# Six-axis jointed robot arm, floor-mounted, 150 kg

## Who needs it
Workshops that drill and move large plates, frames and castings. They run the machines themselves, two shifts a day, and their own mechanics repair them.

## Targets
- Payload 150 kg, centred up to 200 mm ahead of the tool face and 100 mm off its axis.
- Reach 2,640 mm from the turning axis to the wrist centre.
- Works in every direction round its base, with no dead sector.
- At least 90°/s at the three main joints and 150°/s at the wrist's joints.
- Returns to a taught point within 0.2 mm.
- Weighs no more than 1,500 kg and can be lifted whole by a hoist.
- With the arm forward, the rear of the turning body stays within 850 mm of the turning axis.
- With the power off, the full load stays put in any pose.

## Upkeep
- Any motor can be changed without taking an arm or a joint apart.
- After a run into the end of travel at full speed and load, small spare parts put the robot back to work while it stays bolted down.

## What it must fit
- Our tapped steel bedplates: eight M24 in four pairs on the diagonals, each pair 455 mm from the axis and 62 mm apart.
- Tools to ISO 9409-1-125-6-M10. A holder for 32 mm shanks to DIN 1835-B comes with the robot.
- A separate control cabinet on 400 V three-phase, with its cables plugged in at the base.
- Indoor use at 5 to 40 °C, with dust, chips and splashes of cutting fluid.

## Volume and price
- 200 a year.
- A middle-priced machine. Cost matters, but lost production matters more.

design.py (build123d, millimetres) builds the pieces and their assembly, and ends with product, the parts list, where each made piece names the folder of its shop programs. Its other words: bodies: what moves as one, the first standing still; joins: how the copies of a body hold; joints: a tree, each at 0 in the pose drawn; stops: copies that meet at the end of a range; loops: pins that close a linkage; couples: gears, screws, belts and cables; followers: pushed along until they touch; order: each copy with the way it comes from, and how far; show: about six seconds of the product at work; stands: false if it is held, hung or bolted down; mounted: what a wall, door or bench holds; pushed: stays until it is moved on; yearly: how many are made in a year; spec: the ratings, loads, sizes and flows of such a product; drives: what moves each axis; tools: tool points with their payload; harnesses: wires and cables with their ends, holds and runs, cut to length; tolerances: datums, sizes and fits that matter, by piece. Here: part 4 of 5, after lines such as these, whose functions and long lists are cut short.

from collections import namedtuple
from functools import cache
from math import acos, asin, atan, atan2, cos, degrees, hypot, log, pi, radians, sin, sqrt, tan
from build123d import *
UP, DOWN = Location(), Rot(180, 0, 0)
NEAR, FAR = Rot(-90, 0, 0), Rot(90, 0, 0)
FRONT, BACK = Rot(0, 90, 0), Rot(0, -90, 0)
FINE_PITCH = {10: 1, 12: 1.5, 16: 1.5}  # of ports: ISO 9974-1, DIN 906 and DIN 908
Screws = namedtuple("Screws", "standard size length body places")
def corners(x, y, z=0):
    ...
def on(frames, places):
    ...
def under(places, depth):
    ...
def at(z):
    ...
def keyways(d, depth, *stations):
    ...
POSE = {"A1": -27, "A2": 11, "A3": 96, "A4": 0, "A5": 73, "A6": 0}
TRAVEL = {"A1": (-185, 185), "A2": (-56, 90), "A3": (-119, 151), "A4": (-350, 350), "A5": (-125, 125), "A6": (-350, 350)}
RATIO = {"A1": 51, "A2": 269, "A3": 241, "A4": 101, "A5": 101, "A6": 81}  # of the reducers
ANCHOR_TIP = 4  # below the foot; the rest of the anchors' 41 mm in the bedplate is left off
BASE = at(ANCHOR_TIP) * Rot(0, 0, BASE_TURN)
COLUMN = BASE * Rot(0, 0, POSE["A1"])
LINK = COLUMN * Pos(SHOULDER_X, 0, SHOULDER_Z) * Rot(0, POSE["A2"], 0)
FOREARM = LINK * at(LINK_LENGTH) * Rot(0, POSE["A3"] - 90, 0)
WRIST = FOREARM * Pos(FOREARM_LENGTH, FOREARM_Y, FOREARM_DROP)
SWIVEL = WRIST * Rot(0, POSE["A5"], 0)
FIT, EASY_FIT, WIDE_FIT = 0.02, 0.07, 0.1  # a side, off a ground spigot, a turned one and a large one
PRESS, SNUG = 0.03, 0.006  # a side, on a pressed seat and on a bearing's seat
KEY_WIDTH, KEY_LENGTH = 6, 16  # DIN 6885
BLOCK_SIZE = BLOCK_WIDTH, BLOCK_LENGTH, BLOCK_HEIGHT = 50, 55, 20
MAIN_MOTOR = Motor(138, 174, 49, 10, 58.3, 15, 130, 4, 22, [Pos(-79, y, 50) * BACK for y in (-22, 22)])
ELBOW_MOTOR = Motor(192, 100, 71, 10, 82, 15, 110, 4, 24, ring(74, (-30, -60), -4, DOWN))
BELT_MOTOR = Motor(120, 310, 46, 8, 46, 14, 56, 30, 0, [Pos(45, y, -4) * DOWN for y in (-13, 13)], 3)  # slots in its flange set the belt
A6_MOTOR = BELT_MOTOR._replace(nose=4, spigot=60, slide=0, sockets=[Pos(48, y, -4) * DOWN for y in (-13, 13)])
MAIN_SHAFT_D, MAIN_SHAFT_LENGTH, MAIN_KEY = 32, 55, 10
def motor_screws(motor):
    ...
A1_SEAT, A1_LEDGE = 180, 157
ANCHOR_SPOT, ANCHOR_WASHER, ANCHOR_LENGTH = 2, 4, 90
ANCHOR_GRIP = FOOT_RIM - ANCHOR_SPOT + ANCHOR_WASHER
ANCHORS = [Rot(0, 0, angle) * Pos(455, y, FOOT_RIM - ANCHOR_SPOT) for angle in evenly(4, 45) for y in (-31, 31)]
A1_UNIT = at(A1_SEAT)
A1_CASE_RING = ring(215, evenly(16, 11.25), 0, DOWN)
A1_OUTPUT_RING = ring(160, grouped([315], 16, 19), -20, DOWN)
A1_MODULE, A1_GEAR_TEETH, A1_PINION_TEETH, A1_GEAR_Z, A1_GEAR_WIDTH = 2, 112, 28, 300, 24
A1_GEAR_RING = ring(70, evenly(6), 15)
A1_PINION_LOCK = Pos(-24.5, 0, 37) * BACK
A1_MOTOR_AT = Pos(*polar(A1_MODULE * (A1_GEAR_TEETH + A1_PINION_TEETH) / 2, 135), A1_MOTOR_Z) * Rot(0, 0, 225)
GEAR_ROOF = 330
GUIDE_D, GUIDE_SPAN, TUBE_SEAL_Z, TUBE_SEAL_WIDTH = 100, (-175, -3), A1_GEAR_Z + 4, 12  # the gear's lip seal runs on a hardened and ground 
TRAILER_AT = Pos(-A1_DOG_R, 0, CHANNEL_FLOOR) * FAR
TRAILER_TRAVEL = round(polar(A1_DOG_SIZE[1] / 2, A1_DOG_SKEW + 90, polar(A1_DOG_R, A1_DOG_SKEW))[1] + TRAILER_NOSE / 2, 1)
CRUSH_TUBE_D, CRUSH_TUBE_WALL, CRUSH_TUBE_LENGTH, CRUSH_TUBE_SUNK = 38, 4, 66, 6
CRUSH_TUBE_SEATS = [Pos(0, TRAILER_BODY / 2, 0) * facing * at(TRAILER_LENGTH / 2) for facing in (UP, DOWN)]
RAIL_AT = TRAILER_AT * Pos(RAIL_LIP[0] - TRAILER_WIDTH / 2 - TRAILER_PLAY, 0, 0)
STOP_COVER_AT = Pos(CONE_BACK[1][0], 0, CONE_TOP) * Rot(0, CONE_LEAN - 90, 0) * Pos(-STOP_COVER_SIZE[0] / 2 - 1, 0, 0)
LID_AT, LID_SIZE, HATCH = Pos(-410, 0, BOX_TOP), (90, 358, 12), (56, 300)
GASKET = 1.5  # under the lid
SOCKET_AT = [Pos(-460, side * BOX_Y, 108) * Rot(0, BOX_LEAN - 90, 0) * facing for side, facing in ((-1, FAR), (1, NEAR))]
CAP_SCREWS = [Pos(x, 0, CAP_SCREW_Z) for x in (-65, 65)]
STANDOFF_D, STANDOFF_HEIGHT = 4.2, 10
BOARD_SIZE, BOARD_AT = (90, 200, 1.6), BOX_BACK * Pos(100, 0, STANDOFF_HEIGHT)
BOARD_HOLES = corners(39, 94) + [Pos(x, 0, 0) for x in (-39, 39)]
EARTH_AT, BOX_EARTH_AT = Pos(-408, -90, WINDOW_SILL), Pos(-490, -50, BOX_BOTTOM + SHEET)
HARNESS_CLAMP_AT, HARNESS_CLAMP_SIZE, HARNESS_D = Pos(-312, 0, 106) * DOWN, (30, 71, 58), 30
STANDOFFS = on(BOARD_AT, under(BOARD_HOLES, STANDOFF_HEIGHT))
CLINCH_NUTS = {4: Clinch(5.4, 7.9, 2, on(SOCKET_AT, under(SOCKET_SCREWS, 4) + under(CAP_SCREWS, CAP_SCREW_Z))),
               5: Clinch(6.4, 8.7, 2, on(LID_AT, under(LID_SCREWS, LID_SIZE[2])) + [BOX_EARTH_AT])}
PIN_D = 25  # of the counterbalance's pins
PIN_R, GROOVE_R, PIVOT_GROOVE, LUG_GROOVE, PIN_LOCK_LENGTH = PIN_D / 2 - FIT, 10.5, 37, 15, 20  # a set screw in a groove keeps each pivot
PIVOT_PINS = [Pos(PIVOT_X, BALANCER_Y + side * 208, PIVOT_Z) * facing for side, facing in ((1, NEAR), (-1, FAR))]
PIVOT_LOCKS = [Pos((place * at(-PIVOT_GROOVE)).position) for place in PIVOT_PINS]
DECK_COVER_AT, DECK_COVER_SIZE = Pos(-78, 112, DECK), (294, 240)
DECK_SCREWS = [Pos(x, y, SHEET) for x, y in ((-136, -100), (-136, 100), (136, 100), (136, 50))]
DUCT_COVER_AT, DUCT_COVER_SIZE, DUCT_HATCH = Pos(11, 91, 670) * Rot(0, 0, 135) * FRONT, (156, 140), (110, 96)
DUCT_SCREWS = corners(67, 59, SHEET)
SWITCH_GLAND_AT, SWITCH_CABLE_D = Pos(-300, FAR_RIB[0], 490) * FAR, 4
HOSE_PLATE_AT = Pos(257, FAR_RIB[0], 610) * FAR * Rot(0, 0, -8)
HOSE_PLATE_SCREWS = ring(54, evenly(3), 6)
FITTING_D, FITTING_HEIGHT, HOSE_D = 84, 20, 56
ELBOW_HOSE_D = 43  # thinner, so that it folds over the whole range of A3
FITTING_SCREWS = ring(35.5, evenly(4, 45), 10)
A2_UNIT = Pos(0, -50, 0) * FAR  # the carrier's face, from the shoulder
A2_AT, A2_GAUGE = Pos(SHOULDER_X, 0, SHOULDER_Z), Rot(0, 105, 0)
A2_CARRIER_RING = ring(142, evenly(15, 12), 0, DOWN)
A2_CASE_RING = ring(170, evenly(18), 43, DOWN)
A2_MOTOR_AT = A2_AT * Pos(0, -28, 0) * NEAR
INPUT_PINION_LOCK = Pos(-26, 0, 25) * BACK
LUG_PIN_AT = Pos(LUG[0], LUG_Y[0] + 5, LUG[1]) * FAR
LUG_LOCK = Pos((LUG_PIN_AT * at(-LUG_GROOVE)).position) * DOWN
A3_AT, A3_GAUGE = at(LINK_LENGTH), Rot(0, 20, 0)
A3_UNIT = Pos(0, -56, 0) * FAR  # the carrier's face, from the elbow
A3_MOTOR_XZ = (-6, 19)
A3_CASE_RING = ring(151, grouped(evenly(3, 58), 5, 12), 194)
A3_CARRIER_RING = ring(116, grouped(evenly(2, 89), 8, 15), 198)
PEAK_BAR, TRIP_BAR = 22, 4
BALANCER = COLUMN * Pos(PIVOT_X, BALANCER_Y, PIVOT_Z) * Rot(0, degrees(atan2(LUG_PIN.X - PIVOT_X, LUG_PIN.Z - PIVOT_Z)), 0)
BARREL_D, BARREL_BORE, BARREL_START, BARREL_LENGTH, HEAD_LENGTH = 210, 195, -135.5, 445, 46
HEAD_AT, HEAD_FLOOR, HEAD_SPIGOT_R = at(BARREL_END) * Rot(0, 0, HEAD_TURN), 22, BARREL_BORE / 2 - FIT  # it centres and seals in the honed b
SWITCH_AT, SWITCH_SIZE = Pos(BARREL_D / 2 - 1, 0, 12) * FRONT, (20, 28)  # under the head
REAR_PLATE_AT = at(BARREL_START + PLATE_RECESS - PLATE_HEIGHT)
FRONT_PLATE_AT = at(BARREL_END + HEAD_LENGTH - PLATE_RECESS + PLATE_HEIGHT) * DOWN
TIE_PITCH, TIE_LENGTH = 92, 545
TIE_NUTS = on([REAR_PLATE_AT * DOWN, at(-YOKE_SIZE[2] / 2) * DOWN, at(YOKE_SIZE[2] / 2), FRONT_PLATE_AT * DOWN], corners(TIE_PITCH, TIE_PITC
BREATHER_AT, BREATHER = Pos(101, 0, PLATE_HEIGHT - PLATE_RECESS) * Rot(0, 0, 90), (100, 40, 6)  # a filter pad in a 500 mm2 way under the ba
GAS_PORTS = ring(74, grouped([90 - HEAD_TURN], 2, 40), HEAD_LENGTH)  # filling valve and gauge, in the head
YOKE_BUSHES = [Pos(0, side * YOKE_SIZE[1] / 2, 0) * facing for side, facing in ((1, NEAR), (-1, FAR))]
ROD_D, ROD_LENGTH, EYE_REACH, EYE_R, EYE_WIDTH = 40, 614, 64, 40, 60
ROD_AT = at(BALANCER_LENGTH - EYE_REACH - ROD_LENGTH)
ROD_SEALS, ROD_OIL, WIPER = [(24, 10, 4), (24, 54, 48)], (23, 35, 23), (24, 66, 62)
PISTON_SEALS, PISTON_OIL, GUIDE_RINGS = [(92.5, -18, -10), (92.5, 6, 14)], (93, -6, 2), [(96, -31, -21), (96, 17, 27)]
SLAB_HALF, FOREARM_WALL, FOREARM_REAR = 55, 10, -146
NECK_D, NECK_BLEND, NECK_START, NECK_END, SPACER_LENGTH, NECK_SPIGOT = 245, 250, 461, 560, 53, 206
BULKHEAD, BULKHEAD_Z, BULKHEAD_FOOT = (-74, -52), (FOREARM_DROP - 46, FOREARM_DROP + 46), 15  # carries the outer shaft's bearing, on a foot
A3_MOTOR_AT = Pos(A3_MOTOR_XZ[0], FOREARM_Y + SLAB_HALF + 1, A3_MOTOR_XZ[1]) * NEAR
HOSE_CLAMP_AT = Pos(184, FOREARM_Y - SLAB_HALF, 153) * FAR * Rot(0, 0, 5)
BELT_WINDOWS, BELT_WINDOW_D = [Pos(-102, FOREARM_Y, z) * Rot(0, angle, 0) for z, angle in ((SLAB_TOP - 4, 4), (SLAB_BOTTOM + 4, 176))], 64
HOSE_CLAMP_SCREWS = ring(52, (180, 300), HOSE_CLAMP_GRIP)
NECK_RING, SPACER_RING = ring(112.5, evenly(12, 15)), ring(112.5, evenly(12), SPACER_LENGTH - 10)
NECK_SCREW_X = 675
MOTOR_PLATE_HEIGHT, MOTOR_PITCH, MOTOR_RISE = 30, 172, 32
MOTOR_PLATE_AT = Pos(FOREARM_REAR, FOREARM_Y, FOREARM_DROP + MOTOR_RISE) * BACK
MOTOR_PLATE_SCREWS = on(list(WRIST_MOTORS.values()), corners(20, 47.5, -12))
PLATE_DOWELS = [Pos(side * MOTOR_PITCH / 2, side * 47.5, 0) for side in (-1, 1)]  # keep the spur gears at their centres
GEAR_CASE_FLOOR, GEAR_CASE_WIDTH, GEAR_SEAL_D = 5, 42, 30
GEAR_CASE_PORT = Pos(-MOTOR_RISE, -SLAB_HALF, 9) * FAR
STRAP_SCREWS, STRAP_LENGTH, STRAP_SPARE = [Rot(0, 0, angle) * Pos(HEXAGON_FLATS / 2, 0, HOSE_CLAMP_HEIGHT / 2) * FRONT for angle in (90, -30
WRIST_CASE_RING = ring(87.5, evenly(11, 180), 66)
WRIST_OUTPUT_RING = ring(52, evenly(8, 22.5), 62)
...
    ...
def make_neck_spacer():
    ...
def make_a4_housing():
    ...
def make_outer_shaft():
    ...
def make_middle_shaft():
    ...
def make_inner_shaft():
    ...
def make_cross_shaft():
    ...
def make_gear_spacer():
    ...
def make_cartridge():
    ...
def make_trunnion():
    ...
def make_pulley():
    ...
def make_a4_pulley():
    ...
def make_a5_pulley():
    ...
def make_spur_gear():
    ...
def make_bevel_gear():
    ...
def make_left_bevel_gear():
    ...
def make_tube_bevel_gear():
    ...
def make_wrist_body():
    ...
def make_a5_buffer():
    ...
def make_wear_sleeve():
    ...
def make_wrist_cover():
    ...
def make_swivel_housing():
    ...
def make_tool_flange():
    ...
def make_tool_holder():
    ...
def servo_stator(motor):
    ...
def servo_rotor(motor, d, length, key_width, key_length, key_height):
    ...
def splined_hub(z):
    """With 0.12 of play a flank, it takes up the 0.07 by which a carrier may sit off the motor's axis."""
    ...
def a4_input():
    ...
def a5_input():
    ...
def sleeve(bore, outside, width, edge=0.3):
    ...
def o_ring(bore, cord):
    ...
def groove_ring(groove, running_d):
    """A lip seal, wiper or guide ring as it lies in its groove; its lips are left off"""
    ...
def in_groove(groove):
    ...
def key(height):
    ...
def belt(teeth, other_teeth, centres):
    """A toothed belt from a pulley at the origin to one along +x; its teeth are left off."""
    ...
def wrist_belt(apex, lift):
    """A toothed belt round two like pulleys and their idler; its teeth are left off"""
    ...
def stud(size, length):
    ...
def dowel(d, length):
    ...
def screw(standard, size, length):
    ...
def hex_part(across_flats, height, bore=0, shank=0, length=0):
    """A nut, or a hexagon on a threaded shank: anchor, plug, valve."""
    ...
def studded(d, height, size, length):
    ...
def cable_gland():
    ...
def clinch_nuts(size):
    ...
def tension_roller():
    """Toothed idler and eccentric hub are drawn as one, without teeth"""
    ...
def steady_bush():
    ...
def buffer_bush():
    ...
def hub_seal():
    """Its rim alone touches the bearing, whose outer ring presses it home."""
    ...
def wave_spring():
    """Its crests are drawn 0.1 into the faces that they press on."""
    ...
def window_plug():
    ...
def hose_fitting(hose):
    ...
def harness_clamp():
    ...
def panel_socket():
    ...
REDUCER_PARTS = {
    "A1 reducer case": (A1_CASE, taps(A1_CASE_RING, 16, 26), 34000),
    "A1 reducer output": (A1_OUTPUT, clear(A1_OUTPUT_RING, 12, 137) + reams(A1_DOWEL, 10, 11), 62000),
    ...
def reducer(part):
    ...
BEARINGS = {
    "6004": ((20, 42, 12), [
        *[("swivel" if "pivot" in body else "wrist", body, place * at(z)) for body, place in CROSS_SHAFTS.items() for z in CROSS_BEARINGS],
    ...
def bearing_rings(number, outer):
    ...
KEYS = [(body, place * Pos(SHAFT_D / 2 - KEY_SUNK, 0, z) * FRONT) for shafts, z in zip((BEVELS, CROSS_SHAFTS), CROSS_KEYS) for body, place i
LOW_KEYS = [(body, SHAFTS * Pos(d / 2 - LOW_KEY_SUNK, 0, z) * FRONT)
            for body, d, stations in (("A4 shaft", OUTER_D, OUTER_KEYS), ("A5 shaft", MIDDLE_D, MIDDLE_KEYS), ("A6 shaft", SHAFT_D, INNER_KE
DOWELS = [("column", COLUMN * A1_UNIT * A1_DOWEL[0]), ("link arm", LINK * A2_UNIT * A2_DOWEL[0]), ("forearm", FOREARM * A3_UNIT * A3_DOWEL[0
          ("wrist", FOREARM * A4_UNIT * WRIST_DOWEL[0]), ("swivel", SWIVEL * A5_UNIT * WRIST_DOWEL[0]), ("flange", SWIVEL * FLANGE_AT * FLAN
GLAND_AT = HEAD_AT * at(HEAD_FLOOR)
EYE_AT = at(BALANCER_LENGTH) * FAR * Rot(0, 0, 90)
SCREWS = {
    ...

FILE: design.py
    "Socket cap screw": Screws("ISO4762", 4, 45, "base", on(BASE, on(SOCKET_AT, CAP_SCREWS))),
    "Board screw": Screws("ISO4762", 3, 6, "base", on(BASE * BOARD_AT * at(BOARD_SIZE[2]), BOARD_HOLES)),
    "A1 case screw": Screws("ISO4762", 16, 45, "base", on(BASE * A1_UNIT, under(A1_CASE_RING, A1_LEDGE - A1_SEAT))),
    "A1 output screw": Screws("ISO4762", 12, 160, "column", on(COLUMN * A1_UNIT, A1_OUTPUT_RING)),
    "A1 gear screw": Screws("ISO4762", 8, 25, "A1 input", on(COLUMN * at(A1_GEAR_Z), A1_GEAR_RING)),
    "A1 motor screw": Screws("ISO4762", 10, 30, "column", on(COLUMN * A1_MOTOR_AT, motor_screws(MAIN_MOTOR))),
    "Deck screw": Screws("ISO7380", 6, 12, "column", on(COLUMN * DECK_COVER_AT, DECK_SCREWS)),
    "Duct screw": Screws("ISO7380", 6, 12, "column", on(COLUMN * DUCT_COVER_AT, DUCT_SCREWS)),
    "Hose plate screw": Screws("ISO4762", 8, 16, "column", on(COLUMN * HOSE_PLATE_AT, HOSE_PLATE_SCREWS)),
    "A2 carrier screw": Screws("ISO4762", 16, 60, "column", on(COLUMN * A2_AT * A2_UNIT, under(A2_CARRIER_RING, -38))),
    "A2 motor screw": Screws("ISO4762", 10, 30, "column", on(COLUMN * A2_MOTOR_AT, motor_screws(MAIN_MOTOR))),
    "A2 case screw": Screws("ISO4762", 12, 30, "link arm", on(LINK * A2_UNIT, A2_CASE_RING)),
    "A3 case screw": Screws("ISO4762", 10, 40, "link arm", on(LINK * A3_AT * A3_UNIT, A3_CASE_RING)),
    "A3 carrier screw": Screws("ISO4762", 12, 220, "forearm", on(FOREARM * A3_UNIT, A3_CARRIER_RING)),
    "A3 motor screw": Screws("ISO4762", 10, 30, "forearm", on(FOREARM * A3_MOTOR_AT, motor_screws(ELBOW_MOTOR))),
    "Hose clamp screw": Screws("ISO4762", 8, 40, "forearm", on(FOREARM * HOSE_CLAMP_AT, HOSE_CLAMP_SCREWS)),
    "Strap screw": Screws("ISO4762", 10, STRAP_LENGTH, "forearm", on(FOREARM * HOSE_CLAMP_AT, under(STRAP_SCREWS, -STRAP_SPARE))),
    "Gear case plug": Screws("ISO4026", 8, 8, "forearm", [FOREARM * MOTOR_PLATE_AT * GEAR_CASE_PORT * at(-1)]),
    "Buffer screw": Screws("ISO7380", 5, 16, "wrist", on(WRIST, on(A5_BUFFERS, A5_BUFFER_SCREWS))),
    "Motor plate screw": Screws("ISO4762", 6, 30, "forearm", on(FOREARM * MOTOR_PLATE_AT, MOTOR_PLATE_SCREWS)),
    "Wrist motor screw": Screws("ISO4762", 8, 30, "forearm", on(list(MOTORS.values()), motor_screws(BELT_MOTOR))),
    "Spacer screw": Screws("ISO4762", 8, 60, "forearm", on(SHAFTS * at(NECK_END), SPACER_RING)),
    "Neck screw": Screws("ISO4762", 8, 80, "forearm", on(SHAFTS * at(NECK_SCREW_X), NECK_RING)),
    "A4 case screw": Screws("ISO4762", 8, 30, "forearm", on(FOREARM * A4_UNIT, WRIST_CASE_RING)),
    "A4 output screw": Screws("ISO4762", 10, 80, "wrist", on(FOREARM * A4_UNIT, WRIST_OUTPUT_RING)),
    "A5 case screw": Screws("ISO4762", 8, 30, "wrist", on(WRIST * A5_UNIT, WRIST_CASE_RING)),
    "Cartridge screw": Screws("ISO7380", 6, 20, "wrist", on([WRIST * A5_CROSS, WRIST * A6_CROSS], CARTRIDGE_SCREWS)),
    "Roller screw": Screws("ISO4762", 8, 35, "wrist", on(WRIST, on(ROLLERS, [at(ROLLER_SCREW_Z)]))),
    "Cover screw": Screws("ISO4762", 8, 35, "wrist", on(WRIST, on(COVERS, COVER_NOSE + COVER_ROWS))),
    "A5 output screw": Screws("ISO4762", 10, 80, "swivel", on(SWIVEL * A5_UNIT, WRIST_OUTPUT_RING)),
    "Trunnion screw": Screws("ISO4762", 8, 45, "swivel", on(SWIVEL * FAR, TRUNNION_SCREWS)),
    "A6 case screw": Screws("ISO4762", 10, 40, "swivel", on(SWIVEL * A6_UNIT, A6_CASE_RING)),
    "Flange screw": Screws("ISO4762", 8, 20, "flange", on(SWIVEL * FLANGE_AT, FLANGE_SCREWS)),
    "Holder screw": Screws("ISO4762", 12, 60, "flange", [SWIVEL * FLANGE_AT * at(HOLDER_SCREW_Z)]),
    "Tool set screw": Screws("ISO4026", 16, 20, "flange", on(SWIVEL * FLANGE_AT, HOLDER_LOCKS)),
    "Fitting screw": Screws("ISO4762", 5, 20, [body for body, _ in FITTINGS for _ in FITTING_SCREWS], on([place for _, place in FITTINGS], FITTING_SCREWS)),
    "Pin set screw": Screws("ISO4026", 8, PIN_LOCK_LENGTH, ["column", "column", "link arm"],
                            on(on(COLUMN, PIVOT_LOCKS) + [LINK * LUG_LOCK], [at(GROOVE_R + PIN_LOCK_LENGTH)])),
    "Pinion set screw": Screws("ISO4026", 8, 8, ["A1 rotor", "A2 rotor", "A3 rotor"],
                               [A1_PINION * A1_PINION_LOCK * at(-0.5), *on([A2_PINION, A3_PINION], [INPUT_PINION_LOCK * at(-2)])]),
    "Pulley set screw": Screws("ISO4026", 5, 12, list(PULLEYS), on(list(PULLEYS.values()), [Pos(-SHAFT_D / 2 - 12, 0, 10) * BACK])),
    "Bevel set screw": Screws("ISO4026", 5, 8, list(BEVELS), on(list(BEVELS.values()), [BEVEL_LOCK])),
    "Tube set screw": Screws("ISO4026", 5, 10, ["A4 shaft", "A5 shaft", "A5 shaft"],
                             [SHAFTS * at(A4_PULLEY_X) * A4_PULLEY_LOCK, SHAFTS * at(A5_PULLEY_X) * A5_PULLEY_LOCK, TUBE_BEVEL * TUBE_BEVEL_LOCK * at(-2.5)]),
    "Spur set screw": Screws("ISO4026", 4, 4, list(SPURS), on(list(SPURS.values()), [SPUR_LOCK * at(-0.5)])),
}


def screws(name):
    standard, size, length, _, places = SCREWS[name]
    return [place * screw(standard, size, length) for place in places]


if __name__ == "__main__":
    main_stator, belt_stator = servo_stator(MAIN_MOTOR), servo_stator(BELT_MOTOR)
    main_rotor = servo_rotor(MAIN_MOTOR, MAIN_SHAFT_D, MAIN_SHAFT_LENGTH, MAIN_KEY, 40, 3)
    belt_rotor = servo_rotor(BELT_MOTOR, SHAFT_D, 86, KEY_WIDTH, 50, 2.5)
    pulley, bevel_gear, spur_gear, cross_shaft = make_pulley(), make_bevel_gear(), make_spur_gear(), make_cross_shaft()
    cartridge, wrist_cover, pivot_pin = make_cartridge(), make_wrist_cover(), make_pivot_pin()
    crush_block, crush_tube, left_bevel_gear = make_crush_block(), make_crush_tube(), make_left_bevel_gear()
    assembly = Compound(children=[
        BASE * make_base_foot(),  # Base foot-1
        BASE * make_base_cone(),  # Base cone-1
        BASE * TRAILER_AT * make_trailing_stop(),  # Trailing stop-1
        *[BASE * TRAILER_AT * place * crush_tube for place in under(CRUSH_TUBE_SEATS, CRUSH_TUBE_SUNK)],  # Crush tube
        BASE * RAIL_AT * make_keeper_rail(),  # Keeper rail-1
        BASE * STOP_COVER_AT * make_stop_cover(),  # Stop cover-1
        *[BASE * place * sleeve(25, 44, ANCHOR_WASHER) for place in ANCHORS],  # Anchor washer
        *[BASE * place * at(ANCHOR_WASHER) * hex_part(36, 15, shank=24, length=ANCHOR_GRIP + ANCHOR_TIP) for place in ANCHORS],  # Anchor
        BASE * HARNESS_CLAMP_AT * harness_clamp(),  # Harness clamp-1
        *[place * sleeve(6.4, 11, 1.6) for place in EARTHS],  # Earth lock washer
        BASE * BOX_EARTH_AT * sleeve(5.3, 10, 1.6),  # Box earth lock washer-1
        *clinch_nuts(4),  # Clinch nut M4
        *clinch_nuts(5),  # Clinch nut M5
        BASE * make_connection_box(),  # Connection box-1
        BASE * box_seal(),  # Box seal-1
        BASE * LID_AT * make_lid_gasket(),  # Lid gasket-1
        BASE * LID_AT * at(GASKET) * make_box_lid(),  # Box lid-1
        BASE * SOCKET_AT[0] * panel_socket(),  # Motor socket-1
        BASE * SOCKET_AT[1] * panel_socket(),  # Data socket-1
        BASE * SOCKET_AT[0] * make_motor_socket_cap(),  # Motor socket cap-1
        BASE * SOCKET_AT[1] * make_data_socket_cap(),  # Data socket cap-1
        BASE * BOARD_AT * make_resolver_board(),  # Resolver board-1
        *[BASE * place * sleeve(3, STANDOFF_D, STANDOFF_HEIGHT, 0.1) for place in STANDOFFS],  # Board spacer
        BASE * A1_UNIT * reducer("A1 reducer case"),  # A1 reducer case-1
        COLUMN * A1_UNIT * reducer("A1 reducer output"),  # A1 reducer output-1
        COLUMN * A1_UNIT * reducer("A1 reducer input"),  # A1 reducer input-1
        COLUMN * at(A1_GEAR_Z) * make_a1_gear(),  # A1 gear-1
        COLUMN * at(TUBE_SEAL_Z) * sleeve(GUIDE_D, 120 + 2 * PRESS, TUBE_SEAL_WIDTH),  # Tube seal-1
        COLUMN * at(GEAR_ROOF) * make_guide_tube(),  # Guide tube-1
        COLUMN * at(GEAR_ROOF) * make_tube_liner(),  # Tube liner-1
        COLUMN * make_column(),  # Column-1
        COLUMN * DECK_COVER_AT * make_deck_cover(),  # Deck cover-1
        COLUMN * DUCT_COVER_AT * make_duct_cover(),  # Duct cover-1
        COLUMN * SWITCH_GLAND_AT * cable_gland(),  # Cable gland-1
        *[place * at(-0.5) * screw("DIN906", 16, 12) for _, place in PORT_PLUGS],  # Port plug
        *[place * stud(7, 8) for _, place in BLANKING_PLUGS],  # Blanking plug
        *[COLUMN * place * main_stator for place in (A1_MOTOR_AT, A2_MOTOR_AT)],  # Main motor stator
        *[place * main_rotor for place in (A1_ROTOR, COLUMN * A2_MOTOR_AT)],  # Main motor rotor
        A1_PINION * make_a1_pinion(),  # A1 pinion-1
        A2_PINION * make_a2_pinion(),  # A2 pinion-1
        COLUMN * A2_AT * A2_UNIT * reducer("A2 reducer carrier"),  # A2 reducer carrier-1
        COLUMN * A2_AT * A2_UNIT * splined_hub(70),  # A2 reducer input-1
        LINK * A2_UNIT * reducer("A2 reducer case"),  # A2 reducer case-1
        COLUMN * HOSE_PLATE_AT * make_hose_plate(),  # Hose plate-1
        FITTINGS[0][1] * hose_fitting(HOSE_D),  # Hose flange-1
        FITTINGS[1][1] * hose_fitting(HOSE_D),  # Hose collar-1
        FITTINGS[2][1] * hose_fitting(ELBOW_HOSE_D),  # Elbow collar-1
        *[place * crush_block for _, place in CRUSH_BLOCKS],  # Crush block
        LINK * make_link_arm(),  # Link arm-1
        BALANCER * at(BARREL_START) * make_barrel(),  # Barrel-1
        BALANCER * make_yoke(),  # Yoke-1
        BALANCER * REAR_PLATE_AT * make_rear_plate(),  # Rear plate-1
        BALANCER * FRONT_PLATE_AT * make_front_plate(),  # Front plate-1
        BALANCER * HEAD_AT * make_cylinder_head(),  # Cylinder head-1
        BALANCER * REAR_PLATE_AT * BREATHER_AT * at(-BREATHER[2]) * make_breather_filter(),  # Breather filter-1
        BALANCER * GLAND_AT * make_gland(),  # Gland-1
        BALANCER * ROD_AT * make_piston(),  # Piston-1
        BALANCER * ROD_AT * make_piston_rod(),  # Piston rod-1
        BALANCER * EYE_AT * make_rod_eye(),  # Rod eye-1
        BALANCER * ROD_AT * at(-14) * DOWN * screw("ISO4762", 20, 50),  # Piston screw-1
        BALANCER * ROD_AT * at(ROD_LENGTH + 22) * stud(20, 60),  # Eye stud-1
        *[BALANCER * FRONT_PLATE_AT * DOWN * place * stud(12, TIE_LENGTH) for place in corners(TIE_PITCH, TIE_PITCH, 13.5)],  # Tie rod
        *[BALANCER * place * hex_part(18, 10.8, 12) for place in TIE_NUTS],  # Tie nut
        BALANCER * HEAD_AT * at(-10) * o_ring(190, 3),  # Barrel seal-1
        BALANCER * GLAND_AT * at(6) * o_ring(79, 3),  # Gland seal-1
        *[BALANCER * GLAND_AT * in_groove(groove) * groove_ring(groove, ROD_D - 0.8) for groove in ROD_SEALS],  # Rod seal
        BALANCER * GLAND_AT * in_groove(WIPER) * groove_ring(WIPER, ROD_D - 0.8),  # Rod wiper-1
        BALANCER * ROD_AT * at(6) * o_ring(39.5, 3),  # Rod end seal-1
        *[BALANCER * ROD_AT * in_groove(groove) * groove_ring(groove, BARREL_BORE + 1) for groove in PISTON_SEALS],  # Piston seal
        *[BALANCER * ROD_AT * in_groove(groove) * groove_ring(groove, BARREL_BORE - 0.1) for groove in GUIDE_RINGS],  # Guide ring
        BALANCER * HEAD_AT * GAS_PORTS[1] * hex_part(17, 26, shank=10, length=11),  # Filling valve-1
        BALANCER * HEAD_AT * GAS_PORTS[0] * studded(26, 24, 10, 11),  # Pressure gauge-1
        BALANCER * HEAD_AT * SWITCH_AT * studded(*SWITCH_SIZE, 10, 11),  # Pressure switch-1
        *[BALANCER * place * at(-21) * sleeve(PIN_D + 2 * FIT, 32 + 2 * PRESS, 20) for place in YOKE_BUSHES],  # Pivot bush
        BALANCER * EYE_AT * at(-EYE_WIDTH / 2) * sleeve(PIN_D + 2 * FIT, 32 + 2 * PRESS, EYE_WIDTH),  # Eye bush-1
        *[COLUMN * place * pivot_pin for place in PIVOT_PINS],  # Pivot pin
        LINK * LUG_PIN_AT * make_lug_pin(),  # Lug pin-1
        LINK * A3_AT * A3_UNIT * reducer("A3 reducer case"),  # A3 reducer case-1
        FOREARM * A3_UNIT * reducer("A3 reducer carrier"),  # A3 reducer carrier-1
        FOREARM * A3_UNIT * Pos(*A3_MOTOR_XZ) * splined_hub(14),  # A3 reducer input-1
        FOREARM * make_forearm(),  # Forearm-1
        FOREARM * A3_MOTOR_AT * servo_stator(ELBOW_MOTOR),  # Elbow motor stator-1
        FOREARM * A3_MOTOR_AT * servo_rotor(ELBOW_MOTOR, MAIN_SHAFT_D, MAIN_SHAFT_LENGTH, MAIN_KEY, 40, 3),  # Elbow motor rotor-1
        A3_PINION * make_a3_pinion(),  # A3 pinion-1
        FOREARM * HOSE_CLAMP_AT * make_hose_clamp(),  # Hose clamp-1
        FOREARM * HOSE_CLAMP_AT * make_hose_insert(),  # Hose insert-1
        FOREARM * HOSE_CLAMP_AT * make_lower_hose_insert(),  # Lower hose insert-1
        *[FOREARM * place * window_plug() for place in BELT_WINDOWS],  # Window plug
        SHAFTS * at(FOREARM_REAR - GEAR_CASE_FLOOR) * sleeve(TAIL_D, GEAR_SEAL_D + 2 * PRESS, GEAR_CASE_FLOOR),  # Gear case seal-1
        FOREARM * MOTOR_PLATE_AT * make_motor_plate(),  # Motor plate-1
        *[MOTORS[axis] * belt_stator for axis in ("A4", "A5")],  # Wrist motor stator
        *[MOTORS[axis] * belt_rotor for axis in ("A4", "A5")],  # Wrist motor rotor
        MOTORS["A6"] * servo_stator(A6_MOTOR),  # A6 motor stator-1
        A6_ROTOR * servo_rotor(A6_MOTOR, SHAFT_D, 24, KEY_WIDTH, KEY_LENGTH, 1.5),  # A6 motor rotor-1
        *[place * spur_gear for place in SPURS.values()],  # Spur gear
        *[place * pulley for place in PULLEYS.values()],  # Pulley
        SHAFTS * at(A4_PULLEY_X) * make_a4_pulley(),  # A4 pulley-1
        SHAFTS * at(A5_PULLEY_X) * make_a5_pulley(),  # A5 pulley-1
        SHAFTS * at(A4_PULLEY_X + 10) * belt(LARGE_TEETH, SMALL_TEETH, MOTOR_PITCH - MOTOR_RISE),  # A4 motor belt-1
        SHAFTS * at(A5_PULLEY_X + 10) * Rot(0, 0, 180) * belt(LARGE_TEETH, SMALL_TEETH, MOTOR_PITCH + MOTOR_RISE),  # A5 motor belt-1

        WRIST * A5_CROSS * at(CROSS_KEYS[1]) * wrist_belt(A5_APEX, ROLLER_LIFT[0]),  # A5 wrist belt-1
        WRIST * A6_CROSS * at(CROSS_KEYS[1]) * wrist_belt(A6_APEX, ROLLER_LIFT[1]),  # A6 wrist belt-1
        SHAFTS * make_outer_shaft(),  # Outer shaft-1
        SHAFTS * make_middle_shaft(),  # Middle shaft-1
        SHAFTS * make_inner_shaft(),  # Inner shaft-1
        SHAFTS * at(STEADY_X) * steady_bush(),  # Steady bush-1
        *[WRIST * place * tension_roller() for place in ROLLERS],  # Tension roller
        *[FOREARM * MOTOR_PLATE_AT * place * at(-8) * dowel(6, 16) for place in PLATE_DOWELS],  # Plate dowel
        SHAFTS * at(NECK_END) * make_neck_spacer(),  # Neck spacer-1
        SHAFTS * at(A4_HOUSING_X) * make_a4_housing(),  # A4 housing-1
        SHAFTS * at(A4_HOUSING_X + 138) * sleeve(STUB_D, 190 + 2 * PRESS, 13),  # Neck seal-1
        FOREARM * A4_UNIT * reducer("A4 reducer case"),  # A4 reducer case-1
        FOREARM * A4_UNIT * reducer("A4 reducer output"),  # A4 reducer output-1
        FOREARM * A4_UNIT * a4_input(),  # A4 reducer input-1
        WRIST * make_wrist_body(),  # Wrist body-1
        WRIST * FRONT * at(STUB_END) * make_wear_sleeve(),  # Wear sleeve-1
        *[WRIST * place * make_a5_buffer() for place in A5_BUFFERS],  # A5 buffer
        *[WRIST * place * buffer_bush() for place in on(A5_BUFFERS, A5_BUFFER_BUSHES)],  # Buffer bush
        *[WRIST * place * wrist_cover for place in COVERS],  # Wrist cover
        *[WRIST * place * hex_part(15, 5, shank=12, length=12) for place in WRIST_PLUGS],  # Grease plug
        *[WRIST * place * cartridge for place in (A5_CROSS, A6_CROSS)],  # Cartridge
        *[place * cross_shaft for place in CROSS_SHAFTS.values()],  # Cross shaft
        *[place * bevel_gear for place in CROSS_SHAFTS.values()],  # Bevel gear
        *[place * left_bevel_gear for place in LEFT_BEVELS.values()],  # Left bevel gear
        *[place * at(BEVEL_SHOULDER) * sleeve(SHAFT_D + WIDE_FIT, 26, SHIM, 0.1) for place in BEVELS.values()],  # Gear shim
        TUBE_BEVEL * at(HUB_BEARING - SHIM) * sleeve(HUB_SEAT_D + WIDE_FIT, 56, SHIM, 0.1),  # Tube shim-1
        *[place * sleeve(SHAFT_D, SHAFT_SEAL_D + 2 * PRESS, SHAFT_SEAL_WIDTH) for _, place in SHAFT_SEALS],  # Shaft seal
        TUBE_BEVEL * at(HUB_BEARING - HUB_SEAL_WIDTH) * hub_seal(),  # Hub seal-1
        *[WRIST * place * at(CARTRIDGE_RING_Z) * o_ring(CARTRIDGE_RING, CORD) for place in (A5_CROSS, A6_CROSS)],  # Cartridge seal
        *[SWIVEL * place * o_ring(SWIVEL_RING, CORD) for place in SWIVEL_RINGS],  # Swivel seal
        TUBE_BEVEL * make_tube_bevel_gear(),  # Tube bevel gear-1
        BEVELS["A6 input"] * make_gear_spacer(),  # Gear spacer-1
        WRIST * A5_UNIT * reducer("A5 reducer case"),  # A5 reducer case-1
        SWIVEL * A5_UNIT * reducer("A5 reducer output"),  # A5 reducer output-1
        WRIST * A5_UNIT * a5_input(),  # A5 reducer input-1
        SWIVEL * make_swivel_housing(),  # Swivel housing-1
        SWIVEL * FAR * make_trunnion(),  # Trunnion-1
        SWIVEL * FAR * at(FLOAT_Z) * wave_spring(),  # Wave spring-1
        SWIVEL * A6_UNIT * reducer("A6 reducer case"),  # A6 reducer case-1
        SWIVEL * A6_UNIT * reducer("A6 reducer output"),  # A6 reducer output-1
        BEVELS["A6 input"] * lathe_piece(A6_INPUT, keyways(SHAFT_D, KEY_SUNK, BEVEL_KEY)),  # A6 reducer input-1
        SWIVEL * FLANGE_AT * make_tool_flange(),  # Tool flange-1
        SWIVEL * FLANGE_AT * make_tool_holder(),  # Tool holder-1
        *[SWIVEL * FLANGE_AT * place * at(-9) * dowel(12, 24) for place in HOLDER_DOWELS],  # Holder dowel
        *[place * at(-10) * dowel(10, 20) for _, place in DOWELS],  # Dowel
        *[place * key(6) for _, place in KEYS],  # Key
        *[place * key(4) for _, place in LOW_KEYS],  # Low key
        *bearing_rings("6004", outer=True),  # Bearing 6004 outer
        *bearing_rings("6004", outer=False),  # Bearing 6004 inner
        *bearing_rings("6906", outer=True),  # Bearing 6906 outer
        *bearing_rings("6906", outer=False),  # Bearing 6906 inner
        *bearing_rings("6008", outer=True),  # Bearing 6008 outer
        *bearing_rings("6008", outer=False),  # Bearing 6008 inner
        *bearing_rings("6010", outer=True),  # Bearing 6010 outer
        *bearing_rings("6010", outer=False),  # Bearing 6010 inner
        *bearing_rings("6811", outer=True),  # Bearing 6811 outer
        *bearing_rings("6811", outer=False),  # Bearing 6811 inner
        *bearing_rings("6824", outer=True),  # Bearing 6824 outer
        *bearing_rings("6824", outer=False),  # Bearing 6824 inner
        *screws("Cone screw"),  # Cone screw
        *screws("Rail screw"),  # Rail screw
        *screws("Stop cover screw"),  # Stop cover screw
        *screws("Block screw"),  # Block screw
        *screws("Earth screw"),  # Earth screw
        *screws("Box earth screw"),  # Box earth screw
        *screws("Harness clamp screw"),  # Harness clamp screw
        *screws("Box screw"),  # Box screw
        *screws("Lid screw"),  # Lid screw
        *screws("Socket screw"),  # Socket screw
        *screws("Socket cap screw"),  # Socket cap screw
        *screws("Board screw"),  # Board screw
        *screws("A1 case screw"),  # A1 case screw
        *screws("A1 output screw"),  # A1 output screw
        *screws("A1 gear screw"),  # A1 gear screw
        *screws("A1 motor screw"),  # A1 motor screw
        *screws("Deck screw"),  # Deck screw
        *screws("Duct screw"),  # Duct screw
        *screws("Gear case plug"),  # Gear case plug
        *screws("Buffer screw"),  # Buffer screw
        *screws("Hose plate screw"),  # Hose plate screw
        *screws("A2 carrier screw"),  # A2 carrier screw
        *screws("A2 motor screw"),  # A2 motor screw
        *screws("A2 case screw"),  # A2 case screw
        *screws("A3 case screw"),  # A3 case screw
        *screws("A3 carrier screw"),  # A3 carrier screw
        *screws("A3 motor screw"),  # A3 motor screw
        *screws("Hose clamp screw"),  # Hose clamp screw
        *screws("Strap screw"),  # Strap screw
        *screws("Motor plate screw"),  # Motor plate screw
        *screws("Wrist motor screw"),  # Wrist motor screw
        *screws("Spacer screw"),  # Spacer screw
        *screws("Neck screw"),  # Neck screw
        *screws("A4 case screw"),  # A4 case screw
        *screws("A4 output screw"),  # A4 output screw
        *screws("A5 case screw"),  # A5 case screw
        *screws("Cartridge screw"),  # Cartridge screw
        *screws("Roller screw"),  # Roller screw
        *screws("Cover screw"),  # Cover screw
        *screws("A5 output screw"),  # A5 output screw
        *screws("Trunnion screw"),  # Trunnion screw
        *screws("A6 case screw"),  # A6 case screw
        *screws("Flange screw"),  # Flange screw
        *screws("Holder screw"),  # Holder screw
        *screws("Tool set screw"),  # Tool set screw
        *screws("Fitting screw"),  # Fitting screw
        *screws("Pin set screw"),  # Pin set screw
        *screws("Pinion set screw"),  # Pinion set screw
        *screws("Pulley set screw"),  # Pulley set screw
        *screws("Bevel set screw"),  # Bevel set screw
        *screws("Tube set screw"),  # Tube set screw
        *screws("Spur set screw"),  # Spur set screw
    ])


# ================================================================ the product
def point(place, *offset):
    return [round(v, 3) for v in (place * Pos(*offset or (0, 0, 0))).position]


def way(place, *direction):
    return [round(v, 6) for v in ((place * Pos(*direction or (0, 0, 1))).position - place.position).normalized()]


def copies(piece, *numbers):
    return [f"{piece}-{number}" for number in numbers]


def first(*pieces):
    return [f"{piece}-1" for piece in pieces]


def threads(cuts):
    return [{"male": False, "d": cut.d, "pitch": cut.pitch, "from": point(cut.place), "to": point(cut.place, 0, 0, -cut.depth)} for cut in cuts if cut.kind == "tap"]


def port_shank(size, length):
    return [{"male": True, "d": size, "pitch": FINE_PITCH[size], "from": [0, 0, 0], "to": [0, 0, -length]}]


def bought(name, finish, material, grams, threaded=()):
    return {"bought": name, "finish": finish, "material": material, "grams": grams, "threads": list(threaded)}


ORANGE, BLACK, PALE, GREY = "#f47a30 paint", "#141414 paint", "#d2d2cc paint", "#55554f paint"
MADE = {
    ("ductile iron", ORANGE): ["Base foot", "Column", "Link arm", "Swivel housing"],
    ("aluminium A356", ORANGE): ["Forearm", "Motor plate", "Wrist body", "Wrist cover"],
    ("aluminium A356", BLACK): ["Base cone"],
    ("steel DC01", BLACK): ["Connection box", "Stop cover"],
    ("steel DC01", ORANGE): ["Deck cover", "Duct cover"],
    ("aluminium 6061-T6", BLACK): ["Box lid"],
    ("aluminium 6061-T6", GREY): ["Hose plate", "Hose clamp"],
    ("aluminium 6061-T6", ORANGE): ["Neck spacer", "A4 housing"],
    ("aluminium 7075-T6", "aluminium"): ["Pulley", "A4 pulley", "A5 pulley", "Piston", "Cartridge"],
    ("PA12", "black plastic"): ["Motor socket cap", "Data socket cap", "Hose insert", "Lower hose insert"],
    ("FR4", "green plastic"): ["Resolver board"],
    ("case-hardening steel 16MnCr5", "steel"): ["A1 gear", "A1 pinion", "A2 pinion", "A3 pinion", "Spur gear", "Bevel gear", "Left bevel gear", "Tube bevel gear"],
    ("structural steel S355", PALE): ["Barrel", "Yoke", "Rear plate"],
    ("alloy steel 42CrMo4", PALE): ["Front plate"],
    ("structural steel S355", "steel"): ["Outer shaft", "Middle shaft"],
    ("steel C45", "steel"): ["Guide tube", "Inner shaft", "Cross shaft", "Trunnion", "Gear spacer"],
    ("steel C45", "chrome"): ["Piston rod"],
    ("steel C45", PALE): ["Rod eye"],
    ("steel C45", "blackened steel"): ["Tool holder"],
    ("alloy steel 42CrMo4", "steel"): ["Pivot pin", "Lug pin", "Wear sleeve"],
    ("alloy steel 42CrMo4", ORANGE): ["Tool flange"],
    ("phosphor bronze", PALE): ["Gland"],
    ("aluminium 6061-T6", PALE): ["Cylinder head"],
    ("steel C45", "zinc steel"): ["Trailing stop"],
    ("mild steel S235", "zinc steel"): ["Crush tube", "Keeper rail"],
    ("aluminium 1050-H14", ORANGE): ["Crush block"],
    ("acetal (POM)", "black plastic"): ["Tube liner"],
    ("rubber EPDM", "black rubber"): ["Lid gasket"],
    ("foam", "black rubber"): ["Breather filter"],  # open-celled
    ("cast polyurethane", "#f47a30 plastic"): ["A5 buffer"],  # elastomer, 95 Shore A
}
SERVOS = {  # name, grams of stator and rotor
    "Main motor": ("AC servo motor, 138 square, 400 V 5.5 kW 11 A, 20 Nm (55 peak), to 4,500 rpm, 40 Nm brake 24 V, resolver, shaft seal", 17200, 2800),
    "Elbow motor": ("AC servo motor, 192 square, 400 V 4.5 kW 10 A, 18 Nm (45 peak), to 4,500 rpm, 32 Nm brake 24 V, resolver", 17200, 2800),
    "Wrist motor": ("AC servo motor, 120 square, long shaft, slotted flange, 400 V 2.8 kW 6 A, 10 Nm (28 peak), to 4,500 rpm, 15 Nm brake 24 V, resolver", 13200, 3800),
    "A6 motor": ("AC servo motor, 120 square, short shaft with seal, 400 V 2.8 kW 6 A, 10 Nm (28 peak), to 4,500 rpm, 15 Nm brake 24 V, resolver", 12900, 3600),
}
RATED = {"A1": 4000, "A2": 4900, "A3": 3700, "A4": 1000, "A5": 1000, "A6": 500}
REDUCERS = {axis: f"{axis} cycloidal reducer {RATIO[axis]}:1, {RATED[axis]} Nm, sealed, with angular-contact main bearings" for axis in RATIO}
PIECES = {
    **{name: {"folder": name.lower().replace(" ", "_"), "material": material, "finish": finish} for (material, finish), names in MADE.items() for name in names},
    **{f"{motor} {part}": bought(name, finish, "steel", mass) for motor, (name, *grams) in SERVOS.items() for part, finish, mass in zip(("stator", "rotor"), (GREY, "steel"), grams)},
    **{part: bought(REDUCERS[part[:2]], ORANGE if part[:2] in ("A3", "A6") else "blackened steel", "steel", grams, threads(cuts)) for part, (_, cuts, grams) in REDUCER_PARTS.items()},
    **{f"{axis} reducer input": bought(REDUCERS[axis], "steel", "steel", grams) for axis, grams in (("A2", 800), ("A3", 800), ("A4", 600), ("A5", 1100), ("A6", 450))},
    **{f"Bearing {number} {ring}": bought(f"ball bearing {number}-2RS, {d} x {outside} x {width}", "steel", "bearing steel 100Cr6", round((outside ** 2 - d ** 2) * width / 480))
       for number, ((d, outside, width), _) in BEARINGS.items() for ring in ("outer", "inner")},
    **{name: {"bought": f"{s.standard} M{s.size}x{s.length}", "finish": ORANGE if name in ("Cover screw", "A6 case screw", "A2 carrier screw", "A3 case screw", "A3 carrier screw")
              else "blackened steel"} for name, s in SCREWS.items()},
    **{name: bought(f"toothed belt 8M-{length}, 12 wide, carbon cord", "black rubber", "rubber CR", length // 18)
       for name, length in (("A4 motor belt", 480), ("A5 motor belt", 608), ("A5 wrist belt", 584), ("A6 wrist belt", 544))},
    "Anchor": bought(f"hexagon anchor screw M24, {ANCHOR_LENGTH} long, class 8.8, {ANCHOR_LENGTH - ANCHOR_GRIP} of it in the bedplate", "zinc steel", "steel", 400),
    "Anchor washer": {"bought": "ISO7089 M24", "finish": "zinc steel"},
    "Earth lock washer": bought("serrated lock washer DIN 6798 A 6.4 for the earth lug", "zinc steel", "spring steel", 1),
    "Box earth lock washer": bought("serrated lock washer DIN 6798 A 5.3 for the earth lug", "zinc steel", "spring steel", 1),
    **{f"Clinch nut M{size}": {"bought": f"CLINCH M{size}"} for size in CLINCH_NUTS},
    "Harness clamp": bought("two-shell block clamp DIN 3015-1, group 5, 30 mm", "green plastic", "PP", 90),
    "Motor socket": bought("modular heavy-duty panel socket X30 with gasket, 37 poles and two earth terminals, 500 V, motor poles 40 A", "grey plastic", "aluminium A380", 260),
    "Data socket": bought("heavy-duty panel socket X31 with gasket, 6 poles, 24 V", "grey plastic", "aluminium A380", 220),
    "Board spacer": {"bought": f"STANDOFF M3x{STANDOFF_HEIGHT}", "finish": "blackened steel"},
    "Tube seal": bought("radial lip seal 100 x 120 x 12", "black rubber", "rubber NBR", 60),
    "Neck seal": bought("radial lip seal 165 x 190 x 13", "black rubber", "rubber NBR", 140),
    "Hose flange": bought("conduit flange NW 48 with cable clamp insert", "black plastic", "PA6", 70),
    "Hose collar": bought("conduit flange NW 48 with cable clamp insert, aluminium", ORANGE, "aluminium A380", 160),
    "Elbow collar": bought("conduit flange NW 36 with cable clamp insert, aluminium", ORANGE, "aluminium A380", 200),
    "Box seal": bought("polyurethane joint sealant", "black rubber", "TPU", 15),
    "Gear case seal": bought("radial lip seal 20 x 30 x 5", "black rubber", "rubber NBR", 4),
    "Window plug": bought("blanking plug for a 64 mm hole", "#f47a30 plastic", "TPE", 14),
    "Blanking plug": bought("blanking plug 7 x 8", "#f47a30 plastic", "TPE", 0.4),
    "Port plug": bought("socket screw plug DIN 906 M16x1.5, with thread sealant", ORANGE, "steel", 15, port_shank(16, 12)),
    "Cable gland": bought("cable gland M10x1 for 3 to 5 mm cable", "black plastic", "PA6", 4, port_shank(10, 8)),
    "Tension roller": bought("toothed idler 8M, 22 teeth, 14 wide, ball bearing on a hub 4 mm eccentric", "steel", "steel", 260),
    "Steady bush": bought("oil-filled bronze bush 20 x 23 x 20, high-speed grade with synthetic oil", "bronze", "sintered bronze", 13),
    "Buffer bush": bought("headed spacer sleeve (compression limiter) for M5, 8 x 6, head 13 x 1", "zinc steel", "steel", 2),
    "Shaft seal": bought("radial lip seal 20 x 35 x 7", "black rubber", "rubber FKM", 8),
    "Hub seal": bought("radial lip seal 55 x 75 x 8", "black rubber", "rubber FKM", 22),
    "Cartridge seal": {"bought": f"ORING {CARTRIDGE_RING}x{CORD}"},
    "Swivel seal": {"bought": f"ORING {SWIVEL_RING}x{CORD}"},
    "Gear shim": bought("laminated peel shim 20 x 26, 1.3 thick in leaves of 0.05, peeled to about 1", "steel", "stainless steel 304", 2),
    "Tube shim": bought("laminated peel shim 50 x 56, 1.3 thick in leaves of 0.05, peeled to about 1", "steel", "stainless steel 304", 4),
    "Wave spring": bought("wave spring washer 121 x 128 x 0.8, 8 waves, 4 free, 490 N at 2.5", "steel", "spring steel", 9) | {"flexible": True},
    "Filling valve": bought("nitrogen filling valve M10x1 with bonded seal and 40 bar burst disc", "zinc steel", "steel", 40, port_shank(10, 11)),
    "Pressure gauge": bought("pressure gauge 26 mm, 40 bar, M10x1 with bonded seal", "zinc steel", "steel", 40, port_shank(10, 11)),
    "Pressure switch": bought(f"pressure switch 24 V, opens under {TRIP_BAR} bar, bears 60 bar, M10x1 with bonded seal, M8 socket", "zinc steel", "steel", 55, port_shank(10, 11)),
    "Grease plug": bought("screw plug M12x1.5 with bonded seal", ORANGE, "steel", 15, port_shank(12, 10)),
    "Pivot bush": bought("solid bronze bush with graphite plugs 25 x 32 x 20, 100 MPa", "bronze", "phosphor bronze", 50),
    "Eye bush": bought("solid bronze bush with graphite plugs 25 x 32 x 60, 100 MPa", "bronze", "phosphor bronze", 150),
    "Key": bought("parallel key DIN 6885 A 6 x 6 x 16", "steel", "steel C45", 4),
    "Low key": bought("parallel key DIN 6885-3 A 6 x 4 x 16", "steel", "steel C45", 3),
    "Piston screw": {"bought": "ISO4762 M20x50"},
    "Eye stud": {"bought": "ROD M20x60"},
    "Tie rod": {"bought": f"ROD M12x{TIE_LENGTH}", "finish": PALE},
    "Tie nut": {"bought": "ISO4032 M12", "finish": PALE},
    "Barrel seal": {"bought": "ORING 190x3"},
    "Gland seal": {"bought": "ORING 79x3"},
    "Rod end seal": {"bought": "ORING 39.5x3"},
    "Rod seal": bought("polyurethane rod lip seal 40 x 48 x 5.7", "black rubber", "TPU", 4),
    "Rod wiper": bought("polyurethane rod wiper 40 x 48 x 3.7", "black rubber", "TPU", 3),
    "Piston seal": bought("polyurethane piston lip seal 195 x 185 x 7.7", "black rubber", "TPU", 28),
    "Guide ring": bought("split guide band 195 x 192 x 9.7, bronze-filled PTFE tape", "bronze", "PTFE", 26) | {"flexible": True},
    "Dowel": {"bought": "ISO2338 10x20"},
    "Holder dowel": {"bought": "ISO2338 12x24"},
    "Plate dowel": {"bought": "ISO2338 6x16"},
}

BODIES = {
    "base": first("Base foot"),
    "trailing stop": first("Trailing stop") + copies("Crush tube", 1, 2),
    "column": first("Column", "A1 reducer output", "Guide tube", "Tube liner", "Deck cover", "Duct cover", "Cable gland", "A2 reducer carrier", "Hose plate", "Hose flange")
    + copies("Main motor stator", 1, 2) + copies("Pivot pin", 1, 2),
    "link arm": first("Link arm", "A2 reducer case", "A3 reducer case", "Lug pin", "Hose collar", "Elbow collar"),
    "forearm": first("Forearm", "A3 reducer carrier", "Elbow motor stator", "Hose clamp", "Motor plate", "A6 motor stator", "A4 motor belt", "A5 motor belt",
                     "Neck spacer", "A4 housing", "Neck seal", "A4 reducer case", "Hose insert", "Lower hose insert", "Gear case seal")
    + [copy for piece in ("Wrist motor stator", "Plate dowel", "Window plug") for copy in copies(piece, 1, 2)],
    "wrist": first("Wrist body", "A4 reducer output", "A5 reducer case", "A5 wrist belt", "A6 wrist belt", "Wear sleeve", "Hub seal")
    + [copy for piece in ("Wrist cover", "Cartridge", "Cartridge seal", "Grease plug", "Tension roller", "A5 buffer") for copy in copies(piece, 1, 2)]
    + copies("Buffer bush", 1, 2, 3, 4),
    "swivel": first("Swivel housing", "A5 reducer output", "Trunnion", "A6 reducer case", "Wave spring") + copies("Swivel seal", 1, 2, 3),
    "flange": first("Tool flange", "A6 reducer output", "Tool holder") + copies("Holder dowel", 1, 2),
    "cylinder": first("Barrel", "Yoke", "Rear plate", "Front plate", "Gland", "Barrel seal", "Gland seal", "Rod wiper", "Filling valve", "Pressure gauge",
                      "Cylinder head", "Pressure switch", "Breather filter")
    + copies("Rod seal", 1, 2) + copies("Pivot bush", 1, 2) + copies("Tie rod", 1, 2, 3, 4) + copies("Tie nut", *range(1, 17)),
    "rod": first("Piston rod", "Piston", "Rod eye", "Piston screw", "Eye stud", "Rod end seal", "Eye bush") + copies("Piston seal", 1, 2) + copies("Guide ring", 1, 2),
    "A1 input": first("A1 reducer input", "A1 gear", "Tube seal"),
    "A1 rotor": first("Main motor rotor", "A1 pinion"),
    "A2 rotor": ["Main motor rotor-2", *first("A2 pinion", "A2 reducer input")],
    "A3 rotor": first("Elbow motor rotor", "A3 pinion", "A3 reducer input"),
    "A4 shaft": first("Outer shaft", "A4 pulley", "A4 reducer input"),
    "A4 rotor": ["Wrist motor rotor-1"],
    "A5 input": first("A5 reducer input"),
    "A5 cross shaft": ["Cross shaft-1"],
    "A5 shaft": first("Middle shaft", "A5 pulley", "Tube bevel gear", "Tube shim", "Steady bush"),
    "A5 rotor": ["Wrist motor rotor-2"],
    "A6 input": first("A6 reducer input", "Gear spacer"),
    "A6 pivot shaft": ["Cross shaft-3"],
    "A6 cross shaft": ["Cross shaft-2"],
    "A6 shaft": first("Inner shaft"),
    "A6 rotor": first("A6 motor rotor"),
}
SPREAD = {  # pieces whose copies lie on several bodies
    "Pulley": PULLEYS, "Bevel gear": CROSS_SHAFTS, "Left bevel gear": LEFT_BEVELS, "Gear shim": BEVELS, "Spur gear": SPURS, "Earth lock washer": SCREWS["Earth screw"].body,
    **{piece: [body for body, _ in table] for piece, table in (("Key", KEYS), ("Low key", LOW_KEYS), ("Dowel", DOWELS), ("Crush block", CRUSH_BLOCKS), ("Shaft seal", SHAFT_SEALS),
                                                              ("Port plug", PORT_PLUGS), ("Blanking plug", BLANKING_PLUGS))},
    **{f"Bearing {number} {ring}": [row[k] for row in rows] for number, (_, rows) in BEARINGS.items() for k, ring in enumerate(("outer", "inner"))},
    **{name: [s.body] * len(s.places) if isinstance(s.body, str) else s.body for name, s in SCREWS.items()},
}
for piece, owners in SPREAD.items():
    for number, owner in enumerate(owners, 1):
        BODIES[owner].append(f"{piece}-{number}")

# The outer rings that turn with the A4 and A5 pulleys are pressed in with retaining compound, which holds them when the aluminium is warm.
SEATS = {  # for each bearing, the housing and the shaft that it is pressed to
    "6004": [(housing, f"Cross shaft-{k}") for k, housing in enumerate(("Cartridge-1", "Cartridge-2", "Trunnion-1"), 1) for _ in CROSS_BEARINGS]
    + [first("Wrist body", "Inner shaft"), first("Swivel housing", "A6 reducer input"), first("A5 pulley")],
    "6906": [first("A4 pulley", "Middle shaft")], "6008": [first("Forearm", "Outer shaft")],
    "6010": [first("Wrist body", "Tube bevel gear")], "6811": [first("Wrist body", "Tube bevel gear")], "6824": [first("Wrist body")],
}
CLINCHED = {f"{piece}-{k}": BASE * place * DOWN for piece, places in [("Board spacer", STANDOFFS), *[(f"Clinch nut M{size}", nut.places) for size, nut in CLINCH_NUTS.items()]]
            for k, place in enumerate(places, 1)}
PRESSED = [
    *[(f"Bearing {number} {ring}-{k}", mate) for number, rows in SEATS.items() for k, row in enumerate(rows, 1) for ring, mate in zip(("outer", "inner"), row)],
    *zip(copies("Dowel", *range(1, 7)), first("A1 reducer output", "A2 reducer case", "A3 reducer carrier", "A4 reducer output", "A5 reducer output", "Tool flange")),
    first("Tube seal", "A1 gear"), first("Neck seal", "A4 housing"), first("Gland", "Cylinder head"), first("Eye bush", "Rod eye"),
    first("Tube liner", "Guide tube"), first("Gear case seal", "Motor plate"), *[(f"Blanking plug-{k}", BODIES[body][0]) for k, (body, _) in enumerate(BLANKING_PLUGS, 1)],
    *[(f"{piece}-{k}", f"{mate}-1") for k in (1, 2) for piece, mate in (
        ("Plate dowel", "Forearm"), ("Pivot bush", "Yoke"), ("Holder dowel", "Tool holder"), ("Window plug", "Forearm"))],
    *[(name, "Connection box-1") for name in CLINCHED], first("Steady bush", "Middle shaft"), first("Wear sleeve", "Wrist body"), first("Hub seal", "Wrist body"),
    *zip(copies("Shaft seal", 1, 2, 3, 4), ("Cartridge-1", "Cartridge-2", "Trunnion-1", "Tube bevel gear-1")),
]
BONDED = [  # with retaining compound; the sealant sticks by itself
    first("Box seal", "Connection box"), first("Guide tube", "Column"), ("Bearing 6004 inner-9", "Inner shaft-1"),
    *[(tube, "Trailing stop-1") for tube in copies("Crush tube", 1, 2)]]


def hinge(name, parent, body, place):
    joint = {"name": name, "type": "hinge", "on": parent, "moves": body, "at": point(place), "axis": way(place)}
    return joint | ({"range": [end - POSE[name] for end in TRAVEL[name]]} if name in TRAVEL else {})


JOINTS = [
    hinge("A1", "base", "column", COLUMN * A1_UNIT),
    hinge("A2", "column", "link arm", LINK * A2_UNIT * at(70) * DOWN),
    hinge("A3", "link arm", "forearm", FOREARM * A3_UNIT * at(100) * DOWN),
    hinge("A4", "forearm", "wrist", SHAFTS * at(A4_FACE - 40)),
    hinge("A5", "wrist", "swivel", WRIST * NEAR),
    hinge("A6", "swivel", "flange", SWIVEL * A6_UNIT),
    hinge("balancer swing", "column", "cylinder", BALANCER * NEAR),
    {**hinge("balancer stroke", "cylinder", "rod", BALANCER), "type": "slide"},
    {**hinge("trailing stop", "base", "trailing stop", BASE * TRAILER_AT), "type": "slide", "range": [-TRAILER_TRAVEL, TRAILER_TRAVEL]},
    *[hinge(body, parent, body, place) for body, parent, place in (
        ("A1 input", "column", COLUMN * A1_UNIT), ("A1 rotor", "column", A1_ROTOR), ("A2 rotor", "column", COLUMN * A2_MOTOR_AT),
        ("A3 rotor", "forearm", FOREARM * A3_MOTOR_AT), ("A4 shaft", "forearm", SHAFTS * at(BULKHEAD[0])),
        ("A5 input", "wrist", WRIST * A5_UNIT), ("A5 cross shaft", "wrist", WRIST * A5_CROSS), ("A5 shaft", "wrist", SHAFTS * at(A4_FACE)),
        ("A6 input", "swivel", SWIVEL * A6_UNIT), ("A6 pivot shaft", "swivel", SWIVEL * FAR), ("A6 cross shaft", "wrist", WRIST * A6_CROSS),
        ("A6 shaft", "wrist", BEVELS["A6 shaft"]), *[(f"{axis} rotor", "forearm", place * DOWN) for axis, place in MOTORS.items()])],
]


def couple(follows, drive, follower, driver, **how):
    return {"follows": follows, "drive": drive, "between": [follower, driver], **how}

# The wrist is a differential: the A5 rotor also turns with A4, and the A6 train with A4 and A5. Each couple names one drive
COUPLES = [
    *[couple(f"{axis} {body}", axis, f"{axis} reducer input-1", f"{axis} reducer {part}-1", ratio=RATIO[axis], unit=True) for axis, body, part in (
        ("A1", "input", "output"), ("A2", "rotor", "case"), ("A3", "rotor", "carrier"), ("A4", "shaft", "output"), ("A5", "input", "output"), ("A6", "input", "output"))],
    couple("A1 rotor", "A1 input", "A1 pinion-1", "A1 gear-1", ratio=-A1_GEAR_TEETH / A1_PINION_TEETH),
    couple("A4 rotor", "A4 shaft", "Pulley-1", "A4 pulley-1", belt="A4 motor belt-1"),
    couple("A5 cross shaft", "A5 input", "Pulley-3", "Pulley-6", belt="A5 wrist belt-1"),
    couple("A5 shaft", "A5 cross shaft", "Tube bevel gear-1", "Bevel gear-1", ratio=1),
    couple("A5 rotor", "A5 shaft", "Pulley-2", "A5 pulley-1", belt="A5 motor belt-1"),
    couple("A6 pivot shaft", "A6 input", "Bevel gear-3", "Left bevel gear-2", ratio=-1),
    couple("A6 cross shaft", "A6 pivot shaft", "Pulley-4", "Pulley-5", belt="A6 wrist belt-1"),
    couple("A6 shaft", "A6 cross shaft", "Left bevel gear-1", "Bevel gear-2", ratio=-1),
    couple("A6 rotor", "A6 shaft", "Spur gear-2", "Spur gear-1", ratio=-1),
]

# Torque at the joint: motor x ratio x 0.85, or the reducer's rating where that is less.
# The A6 motor turns with A4 as well as with A5
DRIVES = [{"joint": axis, "by": [f"{motor} stator-{k}", f"{motor} rotor-{k}"], "rated": rated, "peak": peak, "speed": speed, "brake": True, **coupled}
          for axis, motor, k, rated, peak, speed, coupled in (
              ("A1", "Main motor", 1, 3450, 9500, 110, {}), ("A2", "Main motor", 2, 4570, 12250, 100, {}), ("A3", "Elbow motor", 1, 3650, 9200, 100, {}),
              ("A4", "Wrist motor", 1, 1000, 2500, 170, {}), ("A5", "Wrist motor", 2, 1000, 2500, 170, {"with": "A4"}), ("A6", "A6 motor", 1, 500, 1250, 238, {"with": "A5"}))]


# ---------------------------------------------------------------- order of assembly
def put(names, place, travel):
    """The copies come along the z axis of the place."""
    return {"put": [names] if isinstance(names, str) else names, "from": way(place), "travel": travel}


def threaded_in(names, *moves):
    """The copies come by several moves, each a place and a length, listed from their seat outward."""
    return {"put": names, "path": [[length * v for v in way(place)] for place, length in moves]}


def laid(name, how="opened"):
    """An O-ring is stretched or folded into its groove, and an endless belt is looped over its pulleys."""
    return {"put": [name], "in_place": how}


def screwed(name, *numbers):
    """Steps that drive in the screws of that name, one step for each side that they come from."""
    sides = {}
    for number in numbers or range(1, len(SCREWS[name].places) + 1):
        place = SCREWS[name].places[number - 1]
        sides.setdefault(str(way(place)), put([], place, SCREWS[name].length + 2))["put"].append(f"{name}-{number}")
    return list(sides.values())


def built(name, start, steps, place, travel):
    return [{"group": name, "steps": [{"put": start}, *steps]}, put(f"@{name}", place, travel)]


def stop_steps(*numbers):
    return [put(copies("Crush block", *numbers), CRUSH_BLOCKS[numbers[0] - 1][1], BLOCK_HEIGHT + 5), *screwed("Block screw", *numbers)]


def clinch_steps():
    return [put(name, place, 12) for name, place in CLINCHED.items()]


def bearing(number, k=1):
    return [f"Bearing {number} outer-{k}", f"Bearing {number} inner-{k}"]


def gear_unit(axis, output="output"):
    return first(f"{axis} reducer case", f"{axis} reducer {output}", f"{axis} reducer input")


def dowelled_unit(k, output, face, place, travel):
    """A reducer takes its dowel on the press, and is then put in."""
    return built(f"A{k} reducer", gear_unit(f"A{k}", output), [put(f"Dowel-{k}", face, 25)], place, travel)


def keyed(k, piece="Key"):
    return put(f"{piece}-{k}", (KEYS if piece == "Key" else LOW_KEYS)[k - 1][1], 8)


def motor_steps(axis, motor, k, wheel, lock, place, travel):
    return built(f"{axis} motor", [f"{motor} stator-{k}", f"{motor} rotor-{k}"], [put(wheel, place * DOWN, 70), *lock], place, travel)


def cross_shaft_steps(k, body, housing, *extra):
    place = CROSS_SHAFTS[body]
    return built(body, [housing], [
        *extra, put(f"Shaft seal-{k}", place * DOWN, 30), put(bearing("6004", 2 * k - 1), place * DOWN, 20), put(bearing("6004", 2 * k), place, 20),
        put(f"Cross shaft-{k}", place, 120), put(f"Gear shim-{k}", place * DOWN, 30), keyed(k), keyed(k + 5),
        put(f"Bevel gear-{k}", place * DOWN, 30), *screwed("Bevel set screw", k), put(f"Pulley-{k + 2}", place, 30), *screwed("Pulley set screw", k + 2)], place, 130)


# The A6 reducer is ordered with its input shaft loose: the shaft stands on the anvil to take its bearing, and the reducer is slid over it last.
SWIVEL_STEPS = [
    put("Swivel seal-1", SWIVEL * NEAR, 25), put("Swivel seal-2", SWIVEL * FRONT, 25),
    *built("A6 input", first("A6 reducer input"), [
        put(bearing("6004", 8), SWIVEL * BACK, 70), put("Gear spacer-1", SWIVEL * BACK, 50), put("Gear shim-5", SWIVEL * BACK, 30), keyed(5)], SWIVEL * FRONT, 130),
    put(first("A6 reducer case", "A6 reducer output"), SWIVEL * FRONT, 50),
    *screwed("A6 case screw"), threaded_in(["Left bevel gear-2"], (SWIVEL * BACK, 24), (SWIVEL * FAR, 130)),
    threaded_in(["Bevel set screw-5"], (BEVELS["A6 input"] * BACK, 27), (SWIVEL * BACK, 30), (SWIVEL * FAR, 130)),
    put("Port plug-3", SWIVEL * BACK, 20)]
